Research groups that teach robots by demonstration need a small six-axis leader arm with a gripper. The operator sits at a desk and moves it by hand, and a larger follower arm copies every joint and the gripper. The leader must report all its positions. It must also be able to drive itself to a start pose and hold there, so that the two arms begin aligned.

Sessions last for hours, indoors. Between them the arm rests folded without power. The other hand works a two-way thumb control, two keys and a latching stop that cuts drive power, all on the base. The base screws to the desk with M4 screws. Power comes through a 5.5 x 2.1 mm barrel plug and data through USB-C. No lead may tighten anywhere in the travel.

| Need | Target or limit |
|---|---|
| Volume | 300 a year |
| Reach, shoulder axis to gripping point | at least 550 mm |
| Base on the desk, plugs in | at most 260 x 160 mm |
| Mass, without desk leads | at most 1.6 kg |
| Turn at the base | at least 100° each way |
| Payload | 50 g |
| Hands off, powered | holds its pose anywhere in reach, without time limit |
| Operator's push on the gripper body | 20 N sideways, against a stop |
| Grip | 30 N a finger; objects up to 45 mm |
| Hand force to turn a joint with drives limp, weight apart | at most 10 N |
| Supply | 12 V, at most 96 W |
| Unit cost, tooling spread over three years | at most 600 euros |

## Design

**Two loads that pull apart**

The arm's own weight loads the drives, and the operator's hand loads the structure. Drives are sized on rated torque, because sessions last for hours. The structure is sized on 20 N sideways, which no drive can resist at full stretch, so stops and bearings must.

**Links and fold**

The shoulder-to-elbow distance is 241 mm, elbow to wrist pitch 236 mm, and wrist pitch to gripping point 147.5 mm: 625 mm in all. The elbow axis stands 46 mm forward of the upper tube. On the tube's own line, the forearm could not fold flat beside it for parking.

The wrist turns in roll, pitch, roll. Pitch, yaw, roll would put a second yoke in series, with its weight at the end that costs the shoulder most.

Both links are 16 mm square tube with a 1 mm wall. A square section carries roll torque through its flats; a round tube would leave that to the pins.

**The shoulder cannot do everything**

I allow 0.66 kg for the moving arm, centred 0.38 m out when stretched. With payload, the shoulder needs 9.81 x (0.66 x 0.38 + 0.05 x 0.625) = 2.8 N m.

| Way to hold it | Result |
|---|---|
| One 75 g coreless servo, 1.57 N m rated, 4.9 peak | Holds stretched only briefly |
| Counterweight 100 mm behind the axis | 2.8 kg, over the whole mass limit |
| Second shoulder servo | 3.1 N m, but total current rises from 6.5 to 7.9 A of the 8 A allowed, and gear friction in the hand doubles |

I take one servo, which falls short far out when no hand has hold of the arm. The shoulder must therefore get a brake that closes without current and holds over 2.8 N m; its mass, coil current and price have to be worked out.

**Drives, axis by axis**

The cost limit settles the drive type. If half of 600 euros goes to seven drives, each may cost about 43 euros. That means serial bus servos with gears, encoder and driver inside, not separate motors and precision reducers.

| Axis | Worst need | Rated / peak | Side load goes into |
|---|---|---|---|
| J1 base | 0.13 kg m² stretched; rated torque gives 7.5 rad/s² | 0.98 / 2.9 N m | 40 x 52 x 7 bearing |
| J2 shoulder | 2.8 N m | 1.57 / 4.9 | 10 x 19 x 5 bearing and far post |
| J3 elbow | 1.2 N m | 1.57 / 4.9 | the same, with a far cheek |
| J4 roll, J5 pitch | 0.23 N m | 0.41 / 1.2 | 25 x 32 x 4 bearing; horn and idler |
| J6 roll | near balance | 0.44 / 1.4 | 17 x 23 x 4 flanged bearing |
| Gripper | 0.38 N m | 0.44 / 1.4 | rail carriages |

J4 and J5 have 147:1 gears instead of 345:1, because the hand turns them on a short lever.

**Keeping the hand's push out of the splines**

Stretched out, 20 N at the gripper body acts 573 mm from the shoulder: 11.5 N m. A link hung on the servo's output would put all of that into the servo case. Instead, a one-piece aluminium trunnion runs through the link bracket. One end sits in a ball bearing in a closed eye before the servo, and the other in a reamed post. They stand 28 mm apart, so each takes 11.5 / 0.028 = 410 N. The elbow gets the same parts and sees 20 x 332 / 28 = 237 N.

The tube sees its worst stress at the outer pin hole of the shoulder socket: 10.6 N m gives about 50 MPa, and some 2.4 times that, 120 MPa, at the hole's edge, against a yield of about 170 MPa for 6063-T6.

Each tube end has two slotted spring pins, 13 mm apart, with a screw through each. Clamping screws alone would lose preload as nylon creeps. Here head and nut stop on the pin, and the pin carries the moment: 2.8 / 0.013 = 215 N.

At J1 the bearing sets the turntable's height, and a rigidly mounted servo would fight it. Its seat therefore stands on four thin leaves, soft along the axis and stiff in torque.

**A grip that stays parallel**

Jaws pivoting 61 mm behind their tips would each swing 24° to open 50 mm, and the wedge between them would push round objects out. Two fingers on a cross rail stay parallel. A module 0.7 pinion with 18 teeth drives two racks: 2 x 30 N x 6.3 mm = 0.38 N m. The push at a fingertip tips its carriage with 30 N x 58 mm = 1.7 N m; the carriage is rated 4.7 N m.

**Pieces at 300 a year**

| Pieces | Material | Process | What it asks of the shape |
|---|---|---|---|
| Servo seat, brackets, elbow cheek, turntable, post, roll socket, wrist, yoke cheeks, gripper housing, fingers, control box, cradle, clips | PA12 | nylon powder sintering | thin walls; bearing seats and trunnion bores cut afterwards; inserts for most M3 and M4 threads |
| Drum | ABS | injection moulding, then boring | 0.6° draft; screw towers ribbed to the wall |
| Base plate | 6061-T6 | laser, then mill | flat, 5 mm, holes from two faces |
| Base cover | ABS | laser | self-adhesive sheet |
| Tubes | 6063-T6 | sawn, drilled | the same pin spacing at both ends |
| Hubs, trunnions | 6061-T6 | turning | each bearing seat in one chucking |
| Retainer, roll keeper, roll disc | 5052-H32 | laser; the disc also milled | flat rings and discs |
| Pinion; racks | brass C360; 6061-T6 | hobbing; milling | standard module |
| J5 idler | acetal | turning | plain journal |
| Two boards | FR4 | etched, reflowed | none |

Moulding every nylon piece would need a tool for each, spread over only 900 products. The drum is the exception: it is a large, mostly empty shell that fills a powder bed, and I estimate that sintering it would cost twice as much.

Servos, bearings, rail, joystick, switches, sockets, horns, spring pins and screws are bought.

**Current and leads**

A servo plug's contact bears 3 A. I split the supply into three guarded branches: J1 with J2, J3 alone, and the wrist with the hand. At rated torque they draw 2.3, 1.4 and 2.8 A. Fully stalled, the seven drives would draw 19.5 A together. Each servo's memory must therefore hold a torque limit, so far set only for the gripper: 3 N m at J2, which needs 2.8 N m at full stretch, and the rated torque elsewhere. J2 then draws at most 4.2 x 3 / 4.9 = 2.6 A, 1.2 A more than at rated torque, and a stall of all drives 6.5 + 1.2 = 7.7 A. J1 and J2 can then take 3.5 A together; after half a second the controller turns them down to the 3 A of their plug. Five wires climb to the elbow, where the wrist's supply bypasses the J3 servo's contacts.

Leads run outside in loops, tied on both sides of each joint they cross. Lugs stop J1, J4, J5 and J6. The cradle stops the shoulder 105° back, where the upper tube rests and its lead lies in a groove.

**Assembly and service**

Build from the base upward; the control box, with its cradle, goes on last. At J2, J3, J4 and J6, bearings go in first and the servo's side screws are tightened last, so the bearings decide where the servo sits. The turntable's four screws are reached from above, so the arm comes off whole. Wrist and forearm come off at their cross pins.

**Check against the brief**

| Target | Verdict |
|---|---|
| 300 a year | Met: one mould, otherwise jigs and cutters |
| Reach 550 mm | Met: 625 mm |
| Base 260 x 160 mm | Met: 234 x 140 mm with plugs |
| Mass 1.6 kg | Met without the brakes, on estimates of 1.2 to 1.4 kg; with them it **may be missed**, as the upper estimate leaves 0.2 kg for both; weigh the first build |
| Base turn 100° | Met: 120° each way |
| Payload 50 g | Carried; at full reach only briefly |
| Holds anywhere, without limit | **Missed**: the shoulder holds continuously to an estimated 300 mm with the gripper down; further out it needs its brake |
| 20 N sideways | Tubes meet it; the rest is to be tested, above all the nylon eyes and brackets, the shoulder post, J5's output, and the J1 stop lug, which sees 11.5 N m / 39 mm = 295 N. By estimate the eyes **may miss it** |
| 30 N a finger, 45 mm | Opening met: 50 mm. Force to be tested: 0.06 N m is left for losses |
| Hand force 10 N | To be tested, the gripper above all: 10 N on each finger gives its 320:1 gears only 0.13 N m; a servo that turns too stiffly must be replaced |
| Leads never tighten | To be tested: sweep every joint on the first build |
| 12 V, 96 W | Met without the brakes at rated torque: 6.5 A or 78 W with all drives. A stall stays below only once the torque limits are set, at a calculated 7.7 A or 92 W, to be measured; with the brakes it **may be missed**, as a stall leaves at most 0.3 A for both coils, whose current has to be worked out |
| 600 euros | Not costed, which must be done before release; bus servos, sintering and the single mould serve it, while the brakes and aluminium eyes add to it |
| Reports all positions | Met with drive power on: an encoder in each of the seven servos; the stop silences them, so the follower must then halt |
| Start pose | To be tested; held without limit only within those 300 mm until the brake is fitted |
| Folded rest, controls, M4 screws, plugs | Drawn: cradle; joystick, two keys and latching stop on the base; six holes and four slots; both sockets |

Weak spots, all still open:
- Single corners of the nylon eyes may see an estimated 40 to 60 MPa under the 20 N push, against about 48 MPa for PA12. The eyes must be aluminium instead, which yields at about 240 MPa in 6061-T6; their fastening to the nylon has to be worked out.
- J1, J4 and J6 each take tipping on one thin bearing, so their play needs measuring.
- J5 has no bearing of its own on the horn side, so the servo's output takes part of the sideways push, about 20 x 96 / 40 = 48 N. Its maker has to confirm that load, or the horn side must get a bearing.
- Forward, the shoulder has no stop lug and must get one at 75°, so that no lead is overstretched; the elbow opens until the forearm meets its bracket, whose strength as a stop has to be worked out.
- After the stop is pressed, a raised arm sinks unless held, and can come down on a hand. The elbow must get a brake too, for over 1.2 N m, whose weight the shoulder's brake must hold as well; both must slip under a firm push, so that nobody is pinned. The shoulder's drive must lift that weight too: its limit of 3 N m leaves 0.2 N m, or 0.2 / (9.81 x 0.241) = 0.085 kg at the elbow. A heavier brake needs a higher limit, which takes current from the coils.
- With the arm folded, the hand meets the base before J5 reaches its lower stop; the elbow must open first, an order still to be written into the controller's move to the start pose.

The model below has neither the brakes, the aluminium eyes nor the shoulder's forward stop yet. Before release:
1. Fit both brakes and cut power with the arm stretched out level and 50 g in the gripper.
2. Redraw the eyes and try the 20 N push.
3. Set the torque limits, stall all drives at them and measure the current.

design.py (build123d, millimetres) builds the pieces and their assembly, and ends with product, the parts list, where each made piece names the folder of its shop programs. Its other words: bodies: what moves as one, the first standing still; joins: how the copies of a body hold; joints: a tree, each at 0 in the pose drawn; stops: copies that meet at the end of a range; couples: gears, screws, belts and cables; order: each copy with the way it comes from, and how far; show: about six seconds of the product at work; stands: false if it is held, hung or bolted down; mounted: what a wall, door or bench holds; yearly: how many are made in a year; spec: the ratings, loads, sizes and flows of such a product; drives: what moves each axis; tools: tool points with their payload; harnesses: wires and cables with their ends, holds and runs, cut to length. Part 1 of 3:

FILE: design.py
"""Six-axis desktop leader arm with a parallel gripper, a control box and a parking cradle."""
import math
from collections import namedtuple

from build123d import *


# ---- Links, and the pose as drawn. In a link's frame z runs along the link and y along its pitch axis.
SHOULDER_Z = 101
UPPER_ARM, ELBOW_OFFSET = 237, 46
FOREARM, WRIST = 168.5, 67.5  # elbow to the face of the J4 servo, and on to J5
J6_FACE, GRIP_FACE = 55, 96  # from J5
LEAN_BACK, ELBOW_OPEN, WRIST_UP = 13.5, 8.3, 65
J1_SWING, J4_SWING, J6_SWING = 120, 90, 115  # each way
J2_BACK, J2_FORWARD, J3_OPEN, J5_UP, J5_DOWN = 105, 75, 225, 122, 82  # J3 ends where the forearm meets the elbow bracket
OPENING, FULL_OPENING = 34, 50

# ---- Walls, fits and fasteners
WALL, LEAD_IN, RUN_GAP = 2.5, 0.5, 0.5
FIT, SERVO_FIT = 0.1, 0.2  # play on each side of a tube or pilot, and of a servo in its pocket
SHELL, RIB, DRAFT = 2, 1.6, 0.6
CLEAR = {2: 2.4, 3: 3.4, 4: 4.5}
HEAD_ROOM = {2: 4.4, 3: 6, 4: 8}
NUT = {3: (5.5, 2.4), 4: (7, 2)}  # the M4 is a thin nut
INSERT, TAPPING_PILOT = {3: 4, 4: 5}, 1.7
BRIDGE_L, BRIDGE_W, BRIDGE_H = 6, 4, 2.8  # bridge for a cable tie

# ---- Bus servos: the output is +z from the front face, the long end of the case is +x
Servo = namedtuple("Servo", "nose tail width depth side_x side_z face_x")
ARM_SERVO = Servo(10, 35, 24, 30, (2, 26), (-9.5, -20.5), (-7, 30))
HAND_SERVO = Servo(9, 25, 20, 26, (2, 22), (-7.5, -18.5), ())
FACE_Y, FACE_DEEP, SIDE_DEEP = 10, 7, 4.5
SOCKET_X, SOCKET_IN, NOTCH_W, NOTCH_H = 12, 4, 11, 6.5
SPLINE_TEETH, SPLINE_D, SPLINE_ROOT, SPLINE_TOP = 25, 5.9, 5.3, 2.4  # 25T servo spline
SPLINE_PLAY, SPLINE_CUT, SPLINE_BORE = 0.02, 2.6, 3.4
SHAFT_D, SHAFT_STEP, WELL_D, WELL_DEEP = 7.9, -1, 13, 1.2
POCKET_W = ARM_SERVO.width / 2 + SERVO_FIT
HOLDER_W = POCKET_W + WALL
SERVO_Y = -12  # front faces of the J2 and J3 servos
SERVO_BACK = SERVO_Y - ARM_SERVO.depth
NOSE_WINDOW = (2.5, 9, 2.5)  # in the back edge of the nose of a large case

# ---- Eyes of J2 and J3: a bearing before the face of the servo takes the side loads, in the frame of that servo
LIFT_BEARING, LIFT_BEARING_Z, PRESS = (10, 19, 5), 1, 0.01  # 6800, pressed onto a k5 seat
EYE_BORE, EYE_LIP = LIFT_BEARING[1] - 0.04, 16.5  # bored, a light press in nylon; the lip stops the outer ring
EYE_R, EYE_FOOT_R, EYE_FOOT_T, FORK_END = 12.5, 17.5, 3, -4
EYE_TOP = LIFT_BEARING_Z + LIFT_BEARING[2]
# A web braces each eye, and ends just clear of the link at both ends of its swing
SHOULDER_WEB = [(35, -16), (35, 16), (18.5, 16), (14, 0), (9.5, -16)]
ELBOW_WEB = [(38, -14.7), (38, 14.7), (34, 14.7), (13.5, -5.8), (13.5, -14.7)]

# ---- Horn, idler of J5 and trunnions of J2 and J3
HORN_D, HORN_UNDER, HORN_FACE, HORN_PCD = 20, 0.5, 3.5, 14
PILOT_D, PILOT_TOP, EDGE = 8, 5, 0.3
IDLER_D, IDLER_T, JOURNAL_D, JOURNAL_L = 14, 3, 10, 4
JOURNAL_PLAY, SPIGOT_D, SPIGOT_L, IDLER_SEAT = 0.25, 5, 1.5, 4.5
TRUNNION_D, TRUNNION_T, TRUNNION_PCD, TRUNNION_TOP, RING_BOSS = 25, 3, 17, 34, 12.6
STUB_D, STUB_PLAY = 7, 0.06  # runs in a reamed bore

# ---- Base plate
PLATE_UNDER, PLATE_TOP, PLATE_CHAMFER, PLATE_CORNER, COVER_T = 2, 7, 1.5, 6, 1.5
PLATE_HALF = [(70, 30), (30, 70), (-30, 70), (-52.5, 47.5), (-129.5, 47.5), (-147, 30)]
DESK_HOLES = [(x, s * y) for x, y in ((64, 26), (26, 64), (-26, 64)) for s in (1, -1)]
DESK_SLOT_R, DESK_SLOT_L, DESK_SLOT_W = 60, 11, 5
FEET = [(x, s * y) for x, y in ((57, 16), (13, 60), (-134, 31)) for s in (1, -1)]
FOOT_D, FOOT_SEAT = 10, 11
PLATE_WINDOWS = [(0, 0, 29, 90), (31.5, -8, 27, 28), (-31.5, -8, 27, 28)]  # under the drum, as centre and size
BOX_WINDOW_HALF = [(-57.5, 18), (-81, 18), (-81, 40), (-116, 40), (-116, 31), (-127.5, 31)]  # under the control box
WINDOW_R, COUNTERSINK = 4, 1.7

# ---- Drum and base joint
DRUM_D, DRUM_FOOT, DRUM_BORE, DRUM_TOP = 95, 97, 90, 62.5
DRUM_SCREW_R, TOWER_D, TOWER_FLOOR, DECK_TOP, CUP_UNDER = 40.5, 9.5, 3, 56, 47
J1_FACE, SEAT_SCREW_X, SEAT_SCREW_Y, SEAT_TOP = 40, 19.5, 23, 34
LEAF_W, LEAF_T, LEAF_ROOT, SEAT_FLOAT = 7.5, 1.2, 10, 1  # leaves on which the J1 servo follows the height of the bearing
BASE_BEARING, BEARING_PLAY = (40, 52, 7), 0.01  # 6808; its clamped rings are a push fit, on an h6 hub and in an H7 bore
BEARING_TOP = DECK_TOP + 0.15  # both rings stand proud of their seats, so that the screws clamp them
BEARING_Z = BEARING_TOP - BASE_BEARING[2]
RETAINER_D, RETAINER_BORE, RETAINER_T, RETAINER_PCD = 69, 49, 2, 60
HUB_NECK, HUB_FLANGE, HUB_FLANGE_T, HUB_CUP, HUB_FLOOR, HUB_PCD = 27, 43, 2, 22, 5, 31
HUB_Z = J1_FACE + HORN_FACE
HUB_SHOULDER, HUB_H = BEARING_Z - HUB_Z, DECK_TOP - HUB_Z
TABLE_TOP, TABLE_RIM, TABLE_T = 66, 3, 5.5
FOOT_W, FOOT_BACK_H, FOOT_SIDE_H = 16, 21, 16
GUSSET_W, GUSSET_YS, PLINTH_W, PLINTH_H = 5, (-27, -13.5), 19.5, 9
STOP_RADII, STOP_ARC, STOP_AT, STOP_H = (36, 42), 16, 45, 4  # stop lugs of J1, 1.5 clear of the retainer
POST_Y, POST_T, POST_R, LUG_X, LUG_D, LUG_GRIP = 16, 7, 10, 18.5, 9, 6.5
DOWEL_D, DOWEL_L, DOWEL_X = 4, 3, 6  # locate the post on the plinth
LEAD_NOTCH, TIE_HOLE, DRUM_TIE_Z, LEAD_PITCH = (9, 5), 3, 44, 8

# ---- Control box, boards and cradle
BOX_REAR, BOX_FRONT, BOX_HALF, BOX_CUT, BOX_TOP, BOX_LEAN = -143, -54, 43, 13, 35, 1.5
BOX_SCREWS = [(x, s * 37.4) for x in (-122, -63) for s in (1, -1)]
BOARD_T, MAIN_Z, PANEL_Z = 1.6, 10, 21
PANEL_TOP = PANEL_Z + BOARD_T
MAIN_X, MAIN_SIZE = -105, (67, 56)
MAIN_SCREWS = [(-133, -22), (-133, 9), (-76, -23), (-76, 23)]
PANEL_X, PANEL_SIZE = -116, (39, 61)
PANEL_SCREWS = [(-130, 27), (-101, 27), (-101, -27), (-118, -18)]
JOYSTICK, LAMP, STOP_BUTTON, BUTTONS = (-123, 13), (-108, -9), (-129, -24), [(-129, -1.5), (-129, -11)]
STICK_BODY, STICK_PIVOT, STOP_BODY, KEY_BODY = (13.2, 13.2, 11.2), 7, (9.8, 9.2, 8), (6, 6, 3.5)  # as sold
PIN_PITCH, PIN_L, PIN_PLAY = 2.5, 3, 0.3
PIN_ROW = [k * PIN_PITCH for k in (-1, 0, 1)]
# Land of the Alps RKJXV stick, as (x, y, hole): a potentiometer on each of two adjacent faces, and four legs under the frame
POT_W, POT_REACH, POT_ROW, LEG_PITCH = 9.6, 10.4, 8.73, (12.65, 10)
POT_PINS = [[(POT_ROW, along, 1) for along in PIN_ROW], [(along, POT_ROW, 1) for along in PIN_ROW]]
STICK_LEGS = [(s * LEG_PITCH[0] / 2, t * LEG_PITCH[1] / 2, 1.5) for s in (1, -1) for t in (1, -1)]
STICK_PINS = POT_PINS[0] + POT_PINS[1] + STICK_LEGS
STOP_PINS = [(along, row, 0.9) for row in (3, -3) for along in PIN_ROW]  # land of the C&K PVA2 switch
KEY_TRAVEL, STOP_TRAVEL = 0.25, 1.5
STOP_CAP, KEY_CAP = 9, 5.8
INLET_X, JACK_Y, JACK_H, USB_Y, USB_H = -138.5, -3, 5, 21, 1.7
JACK_PINS, JACK_PEG = [(0, 12), (0, 6), (4.5, 5), (-4.5, 5)], (INLET_X + 3, JACK_Y, 1.6)
JACK_PORT, USB_PORT = 13, (13.4, 7.5)  # pass a barrel plug's body of 12 and the USB Type-C overmould of 12.35 x 6.5
ARM_LEAD_Y = 27
POWER_PLUG_L, USB_PLUG_L = 25, 23
CRADLE_X, CRADLE_L, CRADLE_W, CRADLE_H, CRADLE_FLARE, CRADLE_SCREW_Y, CRADLE_EAR = -74, 23, 32, 49, 10, 22, 2.5

# ---- Tubes and their brackets
TUBE, TUBE_WALL, TUBE_START, UPPER_TUBE, FORE_TUBE = 16, 1, 20, 215, 134.5
BOLTS_IN = (8.5, 21.5)  # cross screws, from a tube's end
BOLT_HOLE = 3.2
# A slotted spring pin round each cross screw, pressed through socket and tube, carries the link's moment without play or friction.
# The screw draws the walls of the socket onto the tube, and then head and nut stop on the pin
SPRING_PIN, SPRING_PIN_L, ELBOW_PIN_L = {3: (4.5, 0.5), 4: (6, 0.75)}, 22, 32  # ISO 13337, as diameter and wall for each screw
UPPER_CLIPS, FORE_CLIPS = (98.5, 191), (105,)
CLIP_L, CLIP_T, PIP_X, PIP_D, LEAD_W, LEAD_T = 7.5, 1.2, 2, 2.5, 5.2, 3.3
BRACKET_R, BRACKET_Y, BRACKET_L, NUT_SUNK = 12.5, 11.5, 50, 1.5
BRACKET_HOLLOW = [(-1.5, 7.5), (4, 7.5), (6.5, 14), (6.5, 40), (-6.5, 40), (-6.5, 24), (-1.5, 14)]  # lightens the neck and the narrow walls of the socket
BRACKET_RING = [y - SERVO_Y for y in (-2, 4)]  # the hollow runs on round the axle
HORN_GRIP = 5  # thickness under the head of a horn screw
ELBOW_SIDE = [(-11.5, -27), (-3, -35), (16, -35), (16, -21), (11, -14.6), (11, 16.5), (-0.5, 16.5), (-11.5, -3)]
ELBOW_SHOULDER = [(-11.5, 2), (-4, 2), (5.5, 12.5), (4.5, 16.5), (-11.5, 16.5)]  # cut from the wedge: a ledge, a slope and a lip
HOLDER_END, HOLDER_BACK_END, CHEEK_T = 27, 41, 3.5
ELBOW_NUT_Y = POST_Y + CHEEK_T - NUT_SUNK
ELBOW_BOLT_Y = ELBOW_NUT_Y - ELBOW_PIN_L - 2 * FIT
PEG_D, PEG_Z = 8, 4  # locates the cheek in the elbow bracket

# ---- Wrist: z = 0 is the face of the J4 servo
DISC_D, DISC_T, DISC_SPLIT, ROLL_SOCKET_W, ROLL_SOCKET_TOP = 44, 6, -6, 22, -42
ROLL_BEARING = (25, 32, 4)  # 6705
ROLL_BEARING_Z = DISC_SPLIT - FIT  # both rings stand proud of their seats, so that the screws clamp them
ROLL_FLANGE, ROLL_FLANGE_T, ROLL_SEAT_L = 27, 1.3, 3
KEEPER_RADII, KEEPER_T, KEEPER_ARC, KEEPER_PCD, KEEPER_ROOM = (15, 20.5), 1, 326, 37, 3.2
ROLL_STOP, STOP_HALF = (16.5, 20.5, 5), 15  # radii and height of the J4 stop lug, and half its angle
PITCH_STOP, PITCH_HALF = (12.5, 17, 3), 12  # the same for J5
WRIST_SIDE = [(-15, -3), (14, -3), (17, 0), (37, 0), (37, 25), (18, 37), (18, 65), (8.6, 69.5), (-9, 69.5), (-15, 58)]
WRIST_WINDOW = (3, 27)  # shows the nose of the J4 servo

# ---- Hand
YOKE_IN, YOKE_T, HAND_WALL, HEAD_SUNK = 18.5, 3, 3, 1.4
HAND_W = HAND_SERVO.width / 2 + HAND_WALL
YOKE_UNDER, YOKE_HEEL = 29.5, 26.5
YOKE_SIDE = [(-1.5, 46), (-1.5, J6_FACE), (YOKE_UNDER, J6_FACE), (YOKE_UNDER, YOKE_HEEL), (16, YOKE_HEEL)]
HORN_ARM = [(10.5, 13), (10.5, -5.5), (-10.5, -5.5), (-10.5, 23), (-6.5, 33)]
IDLER_ARM = [(8, 10), (8, -8), (-8, -8), (-8, 4), (-4, 23)]
HORN_RIB = [(3.4, 4), (3.6, 9), (5.5, 21), (1, 21), (1, 25.5), (10, 25.5), (6.4, 4)]
# J6 runs in a flanged bearing in the roll disc, which is screwed to a collar on each cheek; heights from the face of the servo
HAND_BEARING, HAND_FLANGE, HAND_BEARING_Z, HAND_SHOULDER = (17, 23, 4), (24.5, 0.8), 3.7, 18.5  # F6703
HAND_HUB_TOP, HAND_HUB_PCD, HAND_GRIP = HAND_BEARING_Z + HAND_BEARING[2], 12, 4.5
HAND_STOP_R, HAND_STOP_TOP, CHEEK_LUG, LUG_CORNER = 11.8, HAND_BEARING_Z - RUN_GAP, 30, 1.25  # a lug of the hub meets one of the yoke
HUB_LUG = 360 - 2 * J6_SWING - CHEEK_LUG
ROLL_DISC_D, ROLL_DISC_T, ROLL_DISC_Z = 37, 3, J6_FACE + HAND_BEARING_Z + HAND_FLANGE[1]
DISC_SCREW_R, DISC_SCREW_ANGLES, DISC_GRIP = 15.5, (55, 103), 1.2
COLLAR_R, COLLAR_RIM, COLLAR_START, COLLAR_ARC = 18.2, 6, 46, 74
HOUSING_TOP, HOUSING_UNDER, HOUSING_FRONT, HOUSING_HEEL = -10.5, 28, 6, -38
HOUSING_BACK = J6_FACE + HAND_HUB_TOP + RUN_GAP - GRIP_FACE
COVE_R, COVE_W, COVE_END, LEDGE_END, LEDGE_W = 6, 2.5, 20, -27, 1  # the sides sweep out toward the wing; a ledge runs under each socket window
VENT_SIZE, VENT_PITCH, VENT_COUNT = (1.1, 3), 2.2, 3
WING_TIP, TIP_SLOT = 26, [(0, 1.2), (-1, 1.2), (-1, 2.5), (-3, 1)]  # reach of the wing's end posts, and half of each of the four slots in their ends
WING_X, WING_BACK, RAIL_Z, RAIL_SCREWS, END_STOP = 5, 3.5, 8.5, (-37.5, -22.5, 22.5, 37.5), 2.5
RAIL_W, RAIL_H, CARRIAGE_W, CARRIAGE_L, CARRIAGE_H = 7, 5, 17, 23.5, 8  # LWL7 on a tapped rail
CARRIAGE_HOLES, CARRIAGE_TAP = [(x, y) for x in (-6, 6) for y in (-4, 4)], 2.5  # M2
RAIL_L = FULL_OPENING + 2 * CARRIAGE_L
MODULE, PINION_TEETH, BACKLASH = 0.7, 18, 0.06
PITCH_R, TOOTH_PITCH = MODULE * PINION_TEETH / 2, MODULE * math.pi
RACK, RACK_Z, RACK_ENDS, RACK_GAPS, RACK_SCREWS = 5, 0.7, (-15, 41), range(-6, 11), (4.5, 9.5)
RACK_BACK, RACK_PLAY, HEAD_X = PITCH_R - MODULE + RACK, 0.15, 13  # the head of the housing backs both racks at the pinion
FINGER_L, FINGER_W, FINGER_TIP, FINGER_ROOT = 45, 24, 21, 4
FINGER_Y, FINGER_Z = (OPENING + CARRIAGE_L) / 2, RAIL_Z + CARRIAGE_H

X, Y, Z = Vector(1, 0, 0), Vector(0, 1, 0), Vector(0, 0, 1)
BOTH = (1, -1)
ON, UNDER = (Align.CENTER, Align.CENTER, Align.MIN), (Align.CENTER, Align.CENTER, Align.MAX)
CUT = Mode.SUBTRACT


# ---- Places and features that several pieces share
def facing(at, out, across=None):
    """A place on a face, with z pointing out of it."""
    return Plane(origin=at, x_dir=across, z_dir=out).location


def polar(radius, angle):
    return radius * math.cos(math.radians(angle)), radius * math.sin(math.radians(angle))


def both_halves(half):
    """An outline from its half on one side of the x axis."""
    return half + [(x, -y) for x, y in reversed(half)]


def circle_of(pcd, start=0, count=4):
    return [polar(pcd / 2, start + 90 * k) for k in range(count)]


def above(points, z):
    return [Pos(x, y, z) for x, y in points]


def below(points, z):
    return [facing((x, y, z), -Z) for x, y in points]


def within(frame, places):
    return [frame * place for place in places]


def side_places(servo, y):
    """The M2 holes in both sides of a servo, seen on faces at +-y."""
    return [facing((x, s * y, z), s * Y) for s in BOTH for x in servo.side_x for z in servo.side_z]


def face_points(x):
    return [(x, s * FACE_Y) for s in BOTH]


def cross_places(heights, y):
    return [facing((0, y, z), math.copysign(1, y) * Y, X) for z in heights]


def block(xs, ys, zs, mode=Mode.ADD):
    with Locations((sum(xs) / 2, sum(ys) / 2, sum(zs) / 2)):
        Box(abs(xs[1] - xs[0]), abs(ys[1] - ys[0]), abs(zs[1] - zs[0]), mode=mode)


def boss(places, d, height):
    with Locations(*places):
        Cylinder(d / 2, height, align=ON)


def drafted(places, d, height, mode=Mode.ADD):
    """A moulded boss or cored hole, from its small end."""
    with Locations(*places):
        Cone(d / 2, d / 2 + height * math.tan(math.radians(DRAFT)), height, align=ON, mode=mode)


def bore(places, d, depth, lead=0):
    with Locations(*places):
        Cylinder(d / 2, depth, align=UNDER, mode=CUT)
        if lead:
            Cone(d / 2, d / 2 + lead, lead, align=UNDER, mode=CUT)


def screw_seat(places, size, grip, headroom=0):
    """A clearance hole under a screw's head, and a counterbore over it."""
    bore(places, CLEAR[size], grip)
    if headroom:
        with Locations(*places):
            Cylinder(HEAD_ROOM[size] / 2, headroom, align=ON, mode=CUT)


def insert_seat(places, size):
    """A tapered hole for a heat-set insert."""
    depth = INSERT[size] + 2
    drafted([place * Pos(0, 0, -depth) for place in places], size + 1 - 2 * FIT, depth, CUT)


def sunk_seat(places, grip, headroom=0):
    """The hole and cone of a countersunk M3, and a counterbore over it."""
    bore(places, CLEAR[3], grip, COUNTERSINK)
    if headroom:
        with Locations(*places):
            Cylinder(CLEAR[3] / 2 + COUNTERSINK + FIT, headroom, align=ON, mode=CUT)


def cross_seat(nuts, size, depth):
    """The hole of a spring pin, under a collar that keeps the nut of its screw from turning"""
    boss([place * Pos(0, 0, -1) for place in nuts], NUT[size][0] + 3.8, NUT_SUNK + 1)
    with BuildSketch(*nuts) as pockets:
        RegularPolygon(NUT[size][0] / 2 + FIT, 6, major_radius=False)
    extrude(pockets.sketch, NUT_SUNK + 1, mode=CUT)
    bore(nuts, SPRING_PIN[size][0], depth)


def lead_in(place, length, width):
    """The chamfer round the mouth of a rectangular pocket."""
    with BuildSketch(place) as mouth:
        Rectangle(length + 2 * LEAD_IN, width + 2 * LEAD_IN)
    extrude(mouth.sketch, -LEAD_IN, taper=45, mode=CUT)


def tube_seat(place, depth):
    side = TUBE + 2 * FIT
    with Locations(place):
        Box(side, side, depth, align=UNDER, mode=CUT)
    lead_in(place, side, side)


def tie_bridge(place, stem=1, width=BRIDGE_W):
    """The lead lies along x on top of it, and the tie passes under it."""
    with Locations(place * Pos(0, 0, -stem)):
        Box(BRIDGE_L, width, BRIDGE_H + stem, align=ON)
    with Locations(place):
        Box(BRIDGE_L / 2, width, BRIDGE_H / 2, align=ON, mode=CUT)


def prism(plane, points, start, end, radius=0, mode=Mode.ADD):
    """An outline on a plane, drawn out between two distances from it."""
    with BuildSketch(plane.offset(start)) as outline:
        Polygon(*points, align=None)
        if radius:
            fillet(outline.vertices(), radius)
    extrude(outline.sketch, end - start, dir=plane.z_dir, mode=mode)


def turned(points, mode=Mode.ADD, middle=0, angle=360):
    """An outline of (radius, z) turned about z, all round or as a sector."""
    with BuildSketch(Plane.XZ.rotated((0, 0, middle - angle / 2))) as outline:
        Polygon(*points, align=None)
    revolve(outline.sketch, Axis.Z, angle, mode=mode)


def sector(radii, zs, middle, angle, mode=Mode.ADD):
    turned([(radii[0], zs[0]), (radii[1], zs[0]), (radii[1], zs[1]), (radii[0], zs[1])], mode, middle, angle)


def spline_points(play=0):
    return [polar(((SPLINE_D, SPLINE_ROOT)[k % 2] + play) / 2, 180 * k / SPLINE_TEETH) for k in range(2 * SPLINE_TEETH)]


def spline_seat(top=PILOT_TOP):
    """The blind 25T servo spline with its chip room, and the hole of the centre screw."""
    bore(below([(0, 0)], SHAFT_STEP), SPLINE_ROOT, SPLINE_BORE - SHAFT_STEP)
    prism(Plane.XY, spline_points(SPLINE_PLAY), SHAFT_STEP, SPLINE_CUT, mode=CUT)
    bore([Pos(0, 0, top)], BOLT_HOLE, top)


def eye_outline(gap=0):
    return [(0, 0), (EYE_FOOT_R + gap, 0), (EYE_FOOT_R + gap, EYE_FOOT_T + gap), (EYE_R + gap, EYE_TOP + gap), (0, EYE_TOP + gap)]


def lift_fork(half_width, web):
    """In the frame of the J2 or J3 servo: two walls for all eight side screws, tied by a closed eye for the bearing of the trunnion."""
    back = NOTCH_H - ARM_SERVO.depth
    tangent = math.degrees(math.atan2(half_width, FORK_END) + math.acos(EYE_R / math.hypot(half_width, FORK_END)))
    half = [(ARM_SERVO.tail, half_width), (FORK_END, half_width), polar(EYE_R, tangent)]
    with BuildPart() as fork:
        turned(eye_outline())
        with BuildSketch():
            Polygon(*both_halves(half), align=None)
            Circle(EYE_R)
        extrude(amount=EYE_TOP, mode=Mode.INTERSECT)
        prism(Plane.XZ, [(FORK_END, 0), (FORK_END, back + 3), (FORK_END + 3, back), (ARM_SERVO.tail, back), (ARM_SERVO.tail, 0)], -half_width, half_width)
        prism(Plane.XY, web, 0, EYE_FOOT_T)
        block((-EYE_FOOT_R, ARM_SERVO.tail + RUN_GAP), (-POCKET_W, POCKET_W), (back, SERVO_FIT), CUT)
        lead_in(facing((FORK_END, 0, (back - RUN_GAP) / 2), -X, Y), 2 * POCKET_W, -RUN_GAP - back)
        bore([Pos(0, 0, EYE_TOP)], EYE_BORE, LIFT_BEARING[2], EDGE)
        bore([Pos(0, 0, EYE_TOP)], EYE_LIP, EYE_TOP)
        spline_way(EYE_FOOT_R)
    return fork.part


def spline_way(length):
    """The groove in which a servo's spline slides to its place from the -x side"""
    block((-length, 0), (-SPLINE_D / 2 - RUN_GAP, SPLINE_D / 2 + RUN_GAP), (0, SPLINE_TOP + EDGE), CUT)


# ---- Frames of the links and servos
TABLE = Pos(0, 0, TABLE_TOP)
UPPER = Pos(0, 0, SHOULDER_Z) * Rot(0, -LEAN_BACK, 0)
ELBOW = UPPER * Pos(0, 0, UPPER_ARM)
FORE = ELBOW * Pos(ELBOW_OFFSET, 0, 0) * Rot(0, 180 - ELBOW_OPEN, 0)
ROLL = FORE * Pos(0, 0, FOREARM)
YOKE = ROLL * Pos(0, 0, WRIST) * Rot(0, -WRIST_UP, 0)
GRIP = YOKE * Pos(0, 0, GRIP_FACE)
JAWS = [GRIP * Rot(0, 0, turn) for turn in (0, 180)]
FINGERS = [jaw * Pos(0, FINGER_Y, FINGER_Z) for jaw in JAWS]
CRADLE = Pos(CRADLE_X, 0, BOX_TOP)
JACK = facing((INLET_X, JACK_Y, MAIN_Z + BOARD_T + JACK_H), -X, -Y)
USB = facing((INLET_X, USB_Y, MAIN_Z + BOARD_T + USB_H), -X, -Y)

J1_SERVO = facing((0, 0, J1_FACE), Z, -Y)
J2_IN_TABLE = facing((0, SERVO_Y, SHOULDER_Z - TABLE_TOP), Y, -Z)
J3_IN_ELBOW = facing((ELBOW_OFFSET, SERVO_Y, 0), Y, -X)
J4_IN_WRIST = facing((0, 0, 0), -Z, Y)
J5_IN_WRIST = facing((0, -ARM_SERVO.depth / 2, WRIST), -Y, -Z)
J6_IN_YOKE = Pos(0, 0, J6_FACE)
TRUNNION_IN_BRACKET = facing((0, SERVO_Y, 0), Y, Z) * Rot(0, 0, 45)
HORN_IN_SOCKET = J4_IN_WRIST * Rot(0, 0, 45)
HORN_IN_YOKE = facing((0, -ARM_SERVO.depth / 2, 0), -Y, Z)
HUB_IN_HOUSING = Pos(0, 0, J6_FACE - GRIP_FACE)

# ---- Screw seats and tie bridges, each in the frame of its piece
HORN_SCREWS = above(circle_of(HORN_PCD, -90), HORN_FACE + HORN_GRIP)
TRUNNION_FLANGE = BRACKET_Y - SERVO_Y
TRUNNION_INSERTS, TRUNNION_SCREWS = [above(circle_of(TRUNNION_PCD), TRUNNION_FLANGE + z) for z in (0, TRUNNION_T)]
HAND_HUB_TAPS = [polar(HAND_HUB_PCD / 2, s * angle) for angle in (40, 135) for s in BOTH]  # uneven, so that the hand fits one way only
HAND_HUB_SCREWS = above(HAND_HUB_TAPS, HAND_HUB_TOP + HAND_GRIP)
FOOT_SCREWS = side_places(ARM_SERVO, FOOT_W)
SIDE_SCREWS = side_places(ARM_SERVO, HOLDER_W)
HAND_SCREWS = side_places(HAND_SERVO, HAND_W - HEAD_SUNK)
BACK_SCREWS = below(face_points(ARM_SERVO.face_x[1]), -ARM_SERVO.depth - WALL)
NOSE_SCREWS = below(face_points(ARM_SERVO.face_x[0]), -ARM_SERVO.depth)
SEAT_SCREWS = [(s * SEAT_SCREW_X, t * SEAT_SCREW_Y - SOCKET_X) for s in BOTH for t in BOTH]
HUB_SCREWS = [polar(HUB_PCD / 2, angle) for angle in (30, 150, 190, 350)]  # beside the shoulder, so that the arm comes off whole
DRUM_SCREWS = circle_of(2 * DRUM_SCREW_R, 45)
PLATE_TAPS = SEAT_SCREWS + DRUM_SCREWS + MAIN_SCREWS
POST_SCREWS = [(s * LUG_X, POST_Y + LUG_D / 2) for s in BOTH]
POST_DOWELS = [facing((s * DOWEL_X, POST_Y, PLINTH_H / 2), Y) for s in BOTH]
POST_BORE, CHEEK_BORE = facing((0, POST_Y, SHOULDER_Z - TABLE_TOP), -Y), facing((ELBOW_OFFSET, POST_Y, 0), -Y)
KEEPER_SCREWS = circle_of(KEEPER_PCD, 45)
DISC_SCREWS = [polar(DISC_SCREW_R, s * angle) for s in BOTH for angle in DISC_SCREW_ANGLES]
CRADLE_SCREWS = [(0, s * CRADLE_SCREW_Y) for s in BOTH]
BRACKET_BOLTS = [TUBE_START + z for z in BOLTS_IN]
ELBOW_FLOOR, ROLL_FLOOR = TUBE_START + UPPER_TUBE - UPPER_ARM, TUBE_START + FORE_TUBE - FOREARM
ELBOW_BOLTS, ROLL_BOLTS = [ELBOW_FLOOR - z for z in BOLTS_IN], [ROLL_FLOOR - z for z in BOLTS_IN]
BRACKET_NUTS = cross_places(BRACKET_BOLTS, SPRING_PIN_L + 2 * FIT - BRACKET_Y)
ELBOW_NUTS = cross_places(ELBOW_BOLTS, ELBOW_NUT_Y)
ROLL_NUTS = cross_places(ROLL_BOLTS, SPRING_PIN_L + 2 * FIT - ROLL_SOCKET_W / 2)
PEG = facing((0, BRACKET_Y, PEG_Z), Y)
WING_SCREWS = below([(0, y) for y in RAIL_SCREWS], RAIL_Z - WALL)
FINGER_SCREWS = above(CARRIAGE_HOLES, FINGER_ROOT)
TAB_SCREWS = [facing((HEAD_X, y, RACK_Z + RACK / 2 - FINGER_Z), X) for y in RACK_SCREWS]
DRUM_NOTCHES = [Pos(-DRUM_D / 2, -SOCKET_X, PLATE_TOP), facing((0, DRUM_D / 2, PLATE_TOP), Z, Y)]
BOX_NOTCHES = [Pos(BOX_FRONT, y, PLATE_TOP) for y in (-SOCKET_X, ARM_LEAD_Y)]
DRUM_TIE_HOLES = [facing((k * LEAD_PITCH, DRUM_FOOT / 2, DRUM_TIE_Z), Y) for k in (-1, 0, 1)]
LEANING = Rot(-20, 0, 0) * facing((0, 0, 0), Y, Z)  # sends a loop up and away from the arm
POST_BRIDGES = [facing((s * LEAD_PITCH / 2, POST_Y + POST_T, 17), Y, Z) for s in BOTH]
FOOT_BRIDGE = facing((FOOT_W, -32, 20), X, Z)
BRACKET_BRIDGE = facing((0, POST_Y + POST_T, 21.5), Y, Z)
MOUTH_BRIDGE = facing((WALL / 2 - BRACKET_R, 7, BRACKET_L), Z, -Y)  # brings the lead onto the back of the tube, in line with the cradle's groove
ELBOW_BRIDGE = facing((-3, POST_Y + CHEEK_T, 2), Y, Z)
CHEEK_BRIDGE = Pos(27, POST_Y + CHEEK_T + 1, 0) * LEANING
ROLL_BRIDGE = facing((-HOLDER_W, SOCKET_X, 15), -X, Z)
PITCH_BRIDGE = facing((-HOLDER_W, 13.5, 40), -X, Y - Z)
ARM_BRIDGE = facing((0, YOKE_IN + YOKE_T, 17), Y, Z)
SOCKET_BRIDGE = facing((SOCKET_X, HAND_W + BRIDGE_L / 2, -16.5), -Z, Y)  # in the frame of a hand servo


# ---- Base
def plate_outline():
    return both_halves(PLATE_HALF)


def desk_face():
    """The outline of the plate, with the holes and slots of the M4 desk screws."""
    with BuildSketch() as face:
        Polygon(*plate_outline(), align=None)
        fillet(face.vertices(), PLATE_CORNER)
        with Locations(*DESK_HOLES):
            Circle(CLEAR[4] / 2, mode=CUT)
        with PolarLocations(DESK_SLOT_R, 4, 45):
            SlotOverall(DESK_SLOT_L, DESK_SLOT_W, mode=CUT)
    return face.sketch


def make_base_plate():
    thick = PLATE_TOP - PLATE_UNDER
    with BuildPart() as plate:
        with BuildSketch(Plane.XY.offset(PLATE_UNDER)):
            add(desk_face())
            for x, y, length, width in PLATE_WINDOWS:
                with Locations((x, y)):
                    RectangleRounded(length, width, WINDOW_R, mode=CUT)
        extrude(amount=thick)
        prism(Plane.XY, both_halves(BOX_WINDOW_HALF), PLATE_UNDER, PLATE_TOP, WINDOW_R, CUT)
        chamfer(plate.faces().sort_by(Axis.Z)[-1].outer_wire().edges(), PLATE_CHAMFER)
        bore(above(PLATE_TAPS, PLATE_TOP), 3, thick)  # tapped M3
        bore(below(BOX_SCREWS, PLATE_UNDER), CLEAR[3], thick, lead=COUNTERSINK)  # countersunk
    return plate.part


def cover_holes():
    """Room for the feet, the heads of the box screws and the tips of the others, as (x, y, diameter)"""
    return [(x, y, d) for points, d in ((FEET, FOOT_SEAT), (BOX_SCREWS, HEAD_ROOM[4]), (PLATE_TAPS, CLEAR[3])) for x, y in points]


def make_base_cover():
    """Closes the windows of the plate from below; the seam between the two runs round the edge."""
    with BuildPart() as cover:
        with BuildSketch():
            add(desk_face())
            for x, y, d in cover_holes():
                with Locations((x, y)):
                    Circle(d / 2, mode=CUT)
        extrude(amount=COVER_T)
    return cover.part


def make_servo_seat():
    """Holds the J1 servo upright on four leaves: stiff against its torque and soft along its axis, so that the bearing alone sets the height"""
    floor, under = J1_FACE - ARM_SERVO.depth, PLATE_TOP + SEAT_FLOAT
    ends, reach = (-ARM_SERVO.tail - SERVO_FIT, ARM_SERVO.nose + SERVO_FIT), SEAT_SCREW_X + LEAF_W / 2
    with BuildPart() as seat:
        block((-HOLDER_W, HOLDER_W), (ends[0] - RIB, ends[1] + RIB), (under, SEAT_TOP))
        fillet(seat.edges().filter_by(Axis.Z), RIB)
        block((-reach, reach), (-SOCKET_X - LEAF_ROOT / 2, -SOCKET_X + LEAF_ROOT / 2), (under, floor))
        with Locations(*[(s * SEAT_SCREW_X, -SOCKET_X, under) for s in BOTH]):
            Box(LEAF_W, 2 * SEAT_SCREW_Y, LEAF_T, align=ON)
        boss(above(SEAT_SCREWS, PLATE_TOP), LEAF_W + RUN_GAP, floor - PLATE_TOP)
        block((-POCKET_W, POCKET_W), ends, (floor, SEAT_TOP), CUT)
        chamfer(seat.faces().sort_by(Axis.Z)[-1].inner_wires()[0].edges(), LEAD_IN)
        block((-HOLDER_W, HOLDER_W), (-SOCKET_X - 7, -SOCKET_X + 6), (floor, SEAT_TOP), CUT)  # way to both sockets
        screw_seat(within(J1_SERVO, SIDE_SCREWS), 2, WALL)
        screw_seat(above(SEAT_SCREWS, floor), 3, floor - PLATE_TOP)
    return seat.part


def drum_body(inset=0):
    """An octagon at the foot that blends into a circle at the top."""
    with BuildPart() as body:
        for z, apothem, corner in ((PLATE_TOP, DRUM_FOOT / 2 - inset, 2), (DRUM_TOP, DRUM_D / 2 - inset, DRUM_D / 2 - inset - 1)):
            with BuildSketch(Plane.XY.offset(z)) as section:
                RegularPolygon(apothem, 8, major_radius=False, rotation=22.5)
                fillet(section.vertices(), corner)
        loft(ruled=True)
    return body.part


def lead_notch(place):
    """An opening at the foot of a wall, for a lead that lies along x on the plate"""
    with BuildPart() as notch:
        with BuildSketch(place):
            Rectangle(9, LEAD_NOTCH[0])
        extrude(amount=LEAD_NOTCH[1], taper=10)
    return notch.part


def lug_outline(angle):
    """A stop lug of J1 on the drum, with radial end faces"""
    return [polar(r, angle + s * STOP_ARC / 2) for s in BOTH for r in STOP_RADII[::-s]]


def cored_lug(angle):
    with BuildSketch(Plane.XY.offset(DECK_TOP)) as outline:
        Polygon(*lug_outline(angle), align=None)
    with BuildSketch(Pos(*polar(sum(STOP_RADII) / 2, angle), DECK_TOP + STOP_H) * Rot(0, 0, angle)) as core:
        Rectangle(2.4, 6)
    extrude(outline.sketch, STOP_H, dir=Z, taper=DRAFT)
    extrude(core.sketch, -STOP_H, taper=DRAFT, mode=CUT)


def drum_moulding():
    under, cup, rim = DECK_TOP - SHELL, BASE_BEARING[1] / 2 + SHELL, DRUM_BORE / 2
    joint = DRUM_D / 2 - SHELL / 2
    with BuildPart() as drum:
        add(drum_body())
        add(drum_body(SHELL), mode=CUT)
        # Bearing deck, screw towers and the stops of J1
        turned([(0, CUP_UNDER), (cup, CUP_UNDER), (cup + 0.2, under), (joint, under), (joint, DRUM_TOP), (rim + FIT, DRUM_TOP), (rim, DECK_TOP), (0, DECK_TOP)])
        drafted(above(circle_of(RETAINER_PCD), CUP_UNDER + 2), 8, under - CUP_UNDER - 2)
        drafted(above(DRUM_SCREWS, PLATE_TOP), TOWER_D, under - PLATE_TOP)
        with BuildSketch(Plane.XY.offset(under)):
            with PolarLocations(joint - 2, 4, 45):
                Rectangle(5.2, 6)
        extrude(amount=PLATE_TOP - under, taper=DRAFT)
        drafted(above(DRUM_SCREWS, PLATE_TOP + TOWER_FLOOR), HEAD_ROOM[3] + RUN_GAP, DECK_TOP - PLATE_TOP - TOWER_FLOOR, CUT)
        screw_seat(above(DRUM_SCREWS, PLATE_TOP + TOWER_FLOOR), 3, TOWER_FLOOR)
        bore([Pos(0, 0, DECK_TOP)], BASE_BEARING[1], DECK_TOP - BEARING_Z, LEAD_IN)
        bore([Pos(0, 0, DECK_TOP)], RETAINER_BORE, DECK_TOP - CUP_UNDER)
        insert_seat(above(circle_of(RETAINER_PCD), DECK_TOP), 3)
        for s in BOTH:
            cored_lug(STOP_AT + s * (J1_SWING + STOP_ARC))
        for place in DRUM_NOTCHES:
            add(lead_notch(place), mode=CUT)
    return drum.part


def make_drum():
    with BuildPart() as drum:
        add(drum_moulding())
        bore(DRUM_TIE_HOLES, TIE_HOLE, 5)  # for two cable ties
    return drum.part


def hub_outline():
    neck, flange, seat = HUB_NECK / 2, HUB_FLANGE / 2, (BASE_BEARING[0] - BEARING_PLAY) / 2
    under = HUB_SHOULDER - HUB_FLANGE_T
    return [(neck - LEAD_IN, 0), (neck, LEAD_IN), (neck, under), (flange, under), (flange, HUB_SHOULDER), (seat, HUB_SHOULDER),
            (seat, HUB_H - LEAD_IN), (seat - LEAD_IN, HUB_H)]


def make_hub():
    """Joins the J1 horn to the turntable and carries the bearing's inner ring"""
    with BuildPart() as hub:
        turned([(0, 0), *hub_outline(), (0, HUB_H)])
        bore([Pos(0, 0, HUB_H)], HUB_CUP, HUB_H - HUB_FLOOR, LEAD_IN)
        bore([Pos(0, 0, HUB_FLOOR)], PILOT_D + FIT, HUB_FLOOR)
        screw_seat(above(circle_of(HORN_PCD), HUB_FLOOR), 3, HUB_FLOOR)
        bore(above(HUB_SCREWS, HUB_H), 3, HUB_H)  # tapped M3
    return hub.part


def make_retainer():
    """Clamps the outer ring of the base bearing"""
    with BuildPart() as ring:
        with BuildSketch():
            Circle(RETAINER_D / 2)
            Circle(RETAINER_BORE / 2, mode=CUT)
            with Locations(*circle_of(RETAINER_PCD)):
                Circle(CLEAR[3] / 2, mode=CUT)
        extrude(amount=RETAINER_T)
    return ring.part


def make_turntable():
    rim, lip, deck = DRUM_D / 2, DRUM_BORE / 2 - RUN_GAP, BEARING_TOP - TABLE_TOP
    spigot, seat, back = HUB_CUP / 2 - FIT, BASE_BEARING[0] / 2, SERVO_BACK - WALL
    with BuildPart() as table:
        turned([(0, 0), (rim - LEAD_IN, 0), (rim, -LEAD_IN), (rim, -TABLE_RIM), (lip, -TABLE_RIM), (lip, -TABLE_T), (lip - RIB, -TABLE_T), (lip - RIB, -SHELL), (0, -SHELL)])
        # Underneath: clamp ring for the bearing, spigot for the hub, ribs, a pad under the shoulder, bosses and the stop lug
        sector((seat, seat + RIB), (deck, -SHELL), 0, 360)
        turned([(0, -SHELL), (0, deck - WALL), (spigot - LEAD_IN, deck - WALL), (spigot, deck - WALL + LEAD_IN), (spigot, -SHELL)])
        with BuildSketch(Plane.XY.offset(-SHELL)):
            with PolarLocations(lip / 2, 8):
                Rectangle(lip - RIB, RIB)
            with Locations((0, -5)):
                RectangleRounded(2 * (FOOT_W + GUSSET_W), 62, 5)
            with Locations(*POST_SCREWS):
                Circle(LUG_D / 2 + 1)
            with Locations((0, -31)):
                RectangleRounded(2 * FACE_Y, 16, 2, mode=CUT)
        extrude(amount=SHELL - TABLE_T)
        sector((seat, lip - FIT), (-TABLE_T, -SHELL), STOP_AT, STOP_ARC + 4)
        sector(STOP_RADII, (deck + 1, -TABLE_T), STOP_AT, STOP_ARC)
        boss(above(HUB_SCREWS, deck), 7, -deck - SHELL)
        # The foot of the shoulder servo with its gussets, and the plinth that ties it to the post
        half = [(HOLDER_W - 1, back), (FOOT_W, SERVO_BACK), (FOOT_W, SERVO_Y)]
        prism(Plane.XY, half + [(-x, y) for x, y in reversed(half)], 0, FOOT_BACK_H)
        prism(Plane.YZ, [(SERVO_Y, FOOT_SIDE_H), (SERVO_BACK + 1, FOOT_SIDE_H), (SERVO_BACK - 1, FOOT_BACK_H), (SERVO_Y, FOOT_BACK_H)], -rim, rim, mode=CUT)
        for y in GUSSET_YS:
            prism(Plane.XZ, [(-FOOT_W - GUSSET_W, 0), (FOOT_W + GUSSET_W, 0), (FOOT_W, FOOT_SIDE_H), (-FOOT_W, FOOT_SIDE_H)], -y - 1.5, -y + 1.5)
        block((-PLINTH_W, PLINTH_W), (SERVO_Y, POST_Y), (0, PLINTH_H))
        # The servo's tail hangs clear, so that the trunnion alone sets its height
        block((-POCKET_W, POCKET_W), (SERVO_BACK, SERVO_Y + SERVO_FIT), (-RUN_GAP, FOOT_BACK_H), CUT)
        add(J2_IN_TABLE * lift_fork(FOOT_W, SHOULDER_WEB))
        tie_bridge(FOOT_BRIDGE)
        bore(below([(0, 0)], deck - WALL), 2 * (spigot - RIB), WALL - deck + PLINTH_H - SHELL)
        sunk_seat(above(HUB_SCREWS, PLINTH_H), PLINTH_H - deck)
        screw_seat(within(J2_IN_TABLE, FOOT_SCREWS + BACK_SCREWS), 2, FOOT_W - POCKET_W)
        insert_seat(above(POST_SCREWS, 0), 3)
        bore(POST_DOWELS, DOWEL_D + 2 * FIT, DOWEL_L + RUN_GAP, EDGE)
    return table.part


def make_shoulder_post():
    """Carries the far side of the shoulder"""
    axis = SHOULDER_Z - TABLE_TOP
    with BuildPart() as post:
        with BuildSketch(Plane.XZ.offset(-POST_Y)):
            half = [(POST_R + 5, 0), (POST_R + 5, PLINTH_H), (POST_R + 2.5, PLINTH_H + 4), (POST_R, axis)]
            Polygon(*half, *[(-x, z) for x, z in reversed(half)], align=None)
            with Locations((0, axis)):
                Circle(POST_R)
        extrude(amount=-POST_T)
        with BuildSketch():
            with Locations((0, POST_SCREWS[0][1])):
                SlotCenterToCenter(2 * LUG_X, LUG_D)
        extrude(amount=PLINTH_H)
        boss([place * Pos(0, 0, -DOWEL_L) for place in POST_DOWELS], DOWEL_D, DOWEL_L)
        bore([POST_BORE], STUB_D, POST_T, LEAD_IN)
        screw_seat(above(POST_SCREWS, LUG_GRIP), 3, LUG_GRIP, PLINTH_H)
        for place in POST_BRIDGES:
            tie_bridge(place)
    return post.part


# ---- Control box
def box_outline(z, inset):
    rear, front, half = BOX_REAR + inset, BOX_FRONT - inset, BOX_HALF - inset
    cut = BOX_CUT - inset * (2 - math.sqrt(2))
    with BuildSketch(Plane.XY.offset(z)) as outline:
        Polygon((front, -half), (front, half), (rear + cut, half), (rear, half - cut), (rear, cut - half), (rear + cut, -half), align=None)
        fillet(outline.vertices(), 2)
    return outline.sketch


def make_control_box():
    ceiling = BOX_TOP - SHELL
    with BuildPart() as box:
        loft([box_outline(PLATE_TOP, 0), box_outline(BOX_TOP - 1, BOX_LEAN), box_outline(BOX_TOP, BOX_LEAN + 1)], ruled=True)
        loft([box_outline(PLATE_TOP, RIB), box_outline(ceiling, RIB + BOX_LEAN)], ruled=True, mode=CUT)
        # Bosses for the plate, the cradle and the panel board, and a recess for the joystick's body
        boss(above(BOX_SCREWS, PLATE_TOP), 8.2, ceiling - PLATE_TOP)
        boss(within(CRADLE, above(CRADLE_SCREWS, -7)), LUG_D, 7 - SHELL)
        boss(above(PANEL_SCREWS, PANEL_TOP), 5, ceiling - PANEL_TOP)
        insert_seat(below(BOX_SCREWS, PLATE_TOP), 3)
        insert_seat(within(CRADLE, above(CRADLE_SCREWS, 0)), 4)
        bore(below(PANEL_SCREWS, PANEL_TOP), TAPPING_PILOT, 5.8)
        block(*[(at - STICK_BODY[0] / 2 - 1.5, at + POT_REACH + RUN_GAP) for at in JOYSTICK], (PANEL_TOP, PANEL_TOP + STICK_BODY[2] + 2 * FIT), CUT)
        bore([CRADLE], PILOT_D + 2 * FIT, SHELL, EDGE)
        for points, d in (([JOYSTICK], 14.5), (BUTTONS, KEY_CAP + 0.7), ([LAMP], 3.3)):
            bore(above(points, BOX_TOP), d, SHELL, EDGE)
        with BuildSketch(Pos(*STOP_BUTTON, BOX_TOP)):
            RectangleRounded(STOP_CAP + 0.7, STOP_CAP + 0.7, 1.5)
        extrude(amount=-SHELL, mode=CUT)
        with BuildSketch(JACK):
            Circle(JACK_PORT / 2)
        with BuildSketch(USB):
            RectangleRounded(*USB_PORT, 1)
        extrude(amount=INLET_X - BOX_REAR, mode=CUT)
        for place in BOX_NOTCHES:
            add(lead_notch(place), mode=CUT)
    return box.part

def make_cradle():
    """The upper tube lies on the floor of the slot when the shoulder is fully back."""
    slant, slot = J2_BACK - 90, TUBE / 2 + RUN_GAP
    with BuildPart() as cradle:
        with BuildSketch():
            Rectangle(CRADLE_L + CRADLE_FLARE, CRADLE_W + CRADLE_FLARE / 2)
        with BuildSketch(Plane.XY.offset(CRADLE_FLARE)):
            Rectangle(CRADLE_L, CRADLE_W)
        loft()
        rise = CRADLE_L / 2 * math.tan(math.radians(slant))
        prism(Plane.XZ, [(-CRADLE_L / 2, 1), (CRADLE_L / 2, 1), (CRADLE_L / 2, CRADLE_H + rise), (-CRADLE_L / 2, CRADLE_H - rise)], -CRADLE_W / 2, CRADLE_W / 2, 1.2)
        with BuildSketch(facing((-CRADLE_X, 0, SHOULDER_Z - BOX_TOP), X.rotate(Axis.Y, -slant), Y)):
            Polygon((-slot, -TUBE / 2), (slot, -TUBE / 2), (slot, -5), (CRADLE_W / 2 - 1, 5), (1 - CRADLE_W / 2, 5), (-slot, -5), align=None)
            with Locations((0, -TUBE / 2)):
                RectangleRounded(10, 14, 3)  # room for the lead under the tube
        extrude(amount=2 * CRADLE_X, mode=CUT)
        with BuildSketch():
            SlotCenterToCenter(2 * CRADLE_SCREW_Y, 11, rotation=90)
        extrude(amount=CRADLE_EAR)
        screw_seat(above(CRADLE_SCREWS, CRADLE_EAR), 4, CRADLE_EAR, CRADLE_FLARE)
        # Two pockets, and a pilot on the web between them
        with Locations((0, 9, 0), (0, -9, 0)):
            Box(CRADLE_L - 2 * WALL, 8, 27, align=ON, mode=CUT)
        boss(below([(0, 0)], 0), PILOT_D, 2)
    return cradle.part


def bare_board(centre, size, holes):
    with BuildPart() as board:
        with BuildSketch():
            RectangleRounded(*size, 2)
            for x, y, d in holes:
                with Locations((x - centre, y)):
                    Circle(d / 2, mode=CUT)
        extrude(amount=BOARD_T)
    return board.part


def make_main_board():
    return bare_board(MAIN_X, MAIN_SIZE, [(x, y, 3.2) for x, y in MAIN_SCREWS] + [(INLET_X + deep, JACK_Y - side, 1) for side, deep in JACK_PINS] + [JACK_PEG])


def make_panel_board():
    pins = [(at[0] + x, at[1] + y, d) for at, land in ((JOYSTICK, STICK_PINS), (STOP_BUTTON, STOP_PINS)) for x, y, d in land]
    return bare_board(PANEL_X, PANEL_SIZE, [(x, y, 2.7) for x, y in PANEL_SCREWS] + pins)


# ---- Upper arm and forearm
def horn_seat(horn, headroom):
    """Room for a horn's pilot and centre screw, and the seats of the screws that go into it."""
    bore(within(horn, below([(0, 0)], HORN_FACE)), PILOT_D + 2 * FIT, 3.5, EDGE)
    screw_seat(within(horn, HORN_SCREWS), 3, HORN_GRIP, headroom)


def eye_room():
    """What a link bracket leaves free round an eye, but for a boss that stops the inner ring of the bearing."""
    with BuildPart() as room:
        turned(eye_outline(RUN_GAP))
        bore([Pos(0, 0, EYE_TOP + RUN_GAP)], RING_BOSS, RUN_GAP)
    return room.part


def sleeve(inside, outside, zs):
    with BuildPart() as ring:
        sector((inside / 2, outside / 2), zs, 0, 360)
    return ring.part


def make_link_bracket():
    """Joins a tube to a trunnion, at the shoulder and at the elbow."""
    with BuildPart() as bracket:
        with BuildSketch(Plane.XZ) as side:
            Circle(BRACKET_R)
            Rectangle(2 * BRACKET_R, BRACKET_L, align=(Align.CENTER, Align.MIN))
            fillet(side.vertices().group_by(Axis.Y)[-1], 2.5)
        extrude(amount=BRACKET_Y, both=True)
        chamfer([e for face in bracket.faces().filter_by(Axis.Y) for e in face.edges()], 0.8)
        tube_seat(Pos(0, 0, BRACKET_L), BRACKET_L - TUBE_START)
        prism(Plane.YZ, BRACKET_HOLLOW, SHELL - BRACKET_R, BRACKET_R - SHELL, 1, CUT)
        add(TRUNNION_IN_BRACKET * sleeve(LIFT_BEARING[0] + 2 * SHELL, 2 * (BRACKET_R - SHELL), BRACKET_RING), mode=CUT)
        add(TRUNNION_IN_BRACKET * eye_room(), mode=CUT)
        # The reamed bore of the trunnion, and the inserts in which four countersunk screws key its flange without play
        bore([TRUNNION_IN_BRACKET * Pos(0, 0, TRUNNION_FLANGE)], LIFT_BEARING[0], TRUNNION_FLANGE, EDGE)
        insert_seat(within(TRUNNION_IN_BRACKET, TRUNNION_INSERTS), 3)
        cross_seat(BRACKET_NUTS, 3, 2 * BRACKET_Y)
        tie_bridge(BRACKET_BRIDGE, POST_Y + POST_T - BRACKET_Y)
        tie_bridge(MOUTH_BRIDGE, WALL, WALL)
    return bracket.part


def trunnion_outline():
    axle, rim, stub = (LIFT_BEARING[0] + PRESS) / 2, TRUNNION_D / 2, (STUB_D - STUB_PLAY) / 2
    face, collar = TRUNNION_FLANGE + TRUNNION_T, POST_Y - SERVO_Y - RUN_GAP
    return [(axle - LEAD_IN, SHAFT_STEP), (axle, SHAFT_STEP + LEAD_IN), (axle, TRUNNION_FLANGE), (rim, TRUNNION_FLANGE), (rim, face - EDGE), (rim - EDGE, face),
            (axle - LEAD_IN, face), (axle - LEAD_IN, collar), (stub, collar), (stub, TRUNNION_TOP - LEAD_IN), (stub - LEAD_IN, TRUNNION_TOP)]


def make_trunnion():
    """The axle of J2 or J3: it runs in a bearing on each side of the link bracket, and takes only torque from the servo's spline"""
    with BuildPart() as trunnion:
        turned([(0, SHAFT_STEP), *trunnion_outline(), (0, TRUNNION_TOP)])
        spline_seat(TRUNNION_TOP)
        sunk_seat(TRUNNION_SCREWS, TRUNNION_T)
    return trunnion.part


def tube_holes(length, far_size, clips, clip_side):
    """The cross holes of a tube, as (x, z, diameter)."""
    return ([(0, z, SPRING_PIN[3][0]) for z in BOLTS_IN] + [(0, length - z, SPRING_PIN[far_size][0]) for z in BOLTS_IN]
            + [(clip_side * PIP_X, z - TUBE_START, PIP_D) for z in clips])


UPPER_HOLES, FORE_HOLES = tube_holes(UPPER_TUBE, 3, UPPER_CLIPS, -1), tube_holes(FORE_TUBE, 4, FORE_CLIPS, 1)


def drilled_tube(length, holes):
    with BuildPart() as tube:
        with BuildSketch():
            RectangleRounded(TUBE, TUBE, TUBE_WALL)
            Rectangle(TUBE - 2 * TUBE_WALL, TUBE - 2 * TUBE_WALL, mode=CUT)
        extrude(amount=length)
        for x, z, d in holes:
            bore([facing((x, TUBE / 2, z), Y)], d, TUBE)
    return tube.part


def make_upper_tube():
    return drilled_tube(UPPER_TUBE, UPPER_HOLES)


def make_forearm_tube():
    return drilled_tube(FORE_TUBE, FORE_HOLES)


def make_cable_clip():
    """Holds the lead on the +x face of a tube; two pips snap into cross holes."""
    inner = TUBE / 2 + FIT / 2
    with BuildPart() as clip:
        with BuildSketch() as outline:
            Rectangle(TUBE / 2 + CLIP_T, 2 * (inner + CLIP_T), align=(Align.MIN, Align.CENTER))
            Rectangle(TUBE / 2 + LEAD_T + CLIP_T, LEAD_W + 2 * CLIP_T, align=(Align.MIN, Align.CENTER))
            fillet(outline.vertices().filter_by_position(Axis.X, 1, TUBE), 0.8)
            Rectangle(TUBE, 2 * inner, mode=CUT)
            Rectangle(TUBE + 2 * LEAD_T, LEAD_W, mode=CUT)
        extrude(amount=CLIP_L / 2, both=True)
        with Locations(*[facing((PIP_X, s * inner, 0), -s * Y) for s in BOTH]):
            Cone(PIP_D / 2 - FIT / 2, PIP_D / 2 - 2 * FIT, 0.7, align=ON)
    return clip.part
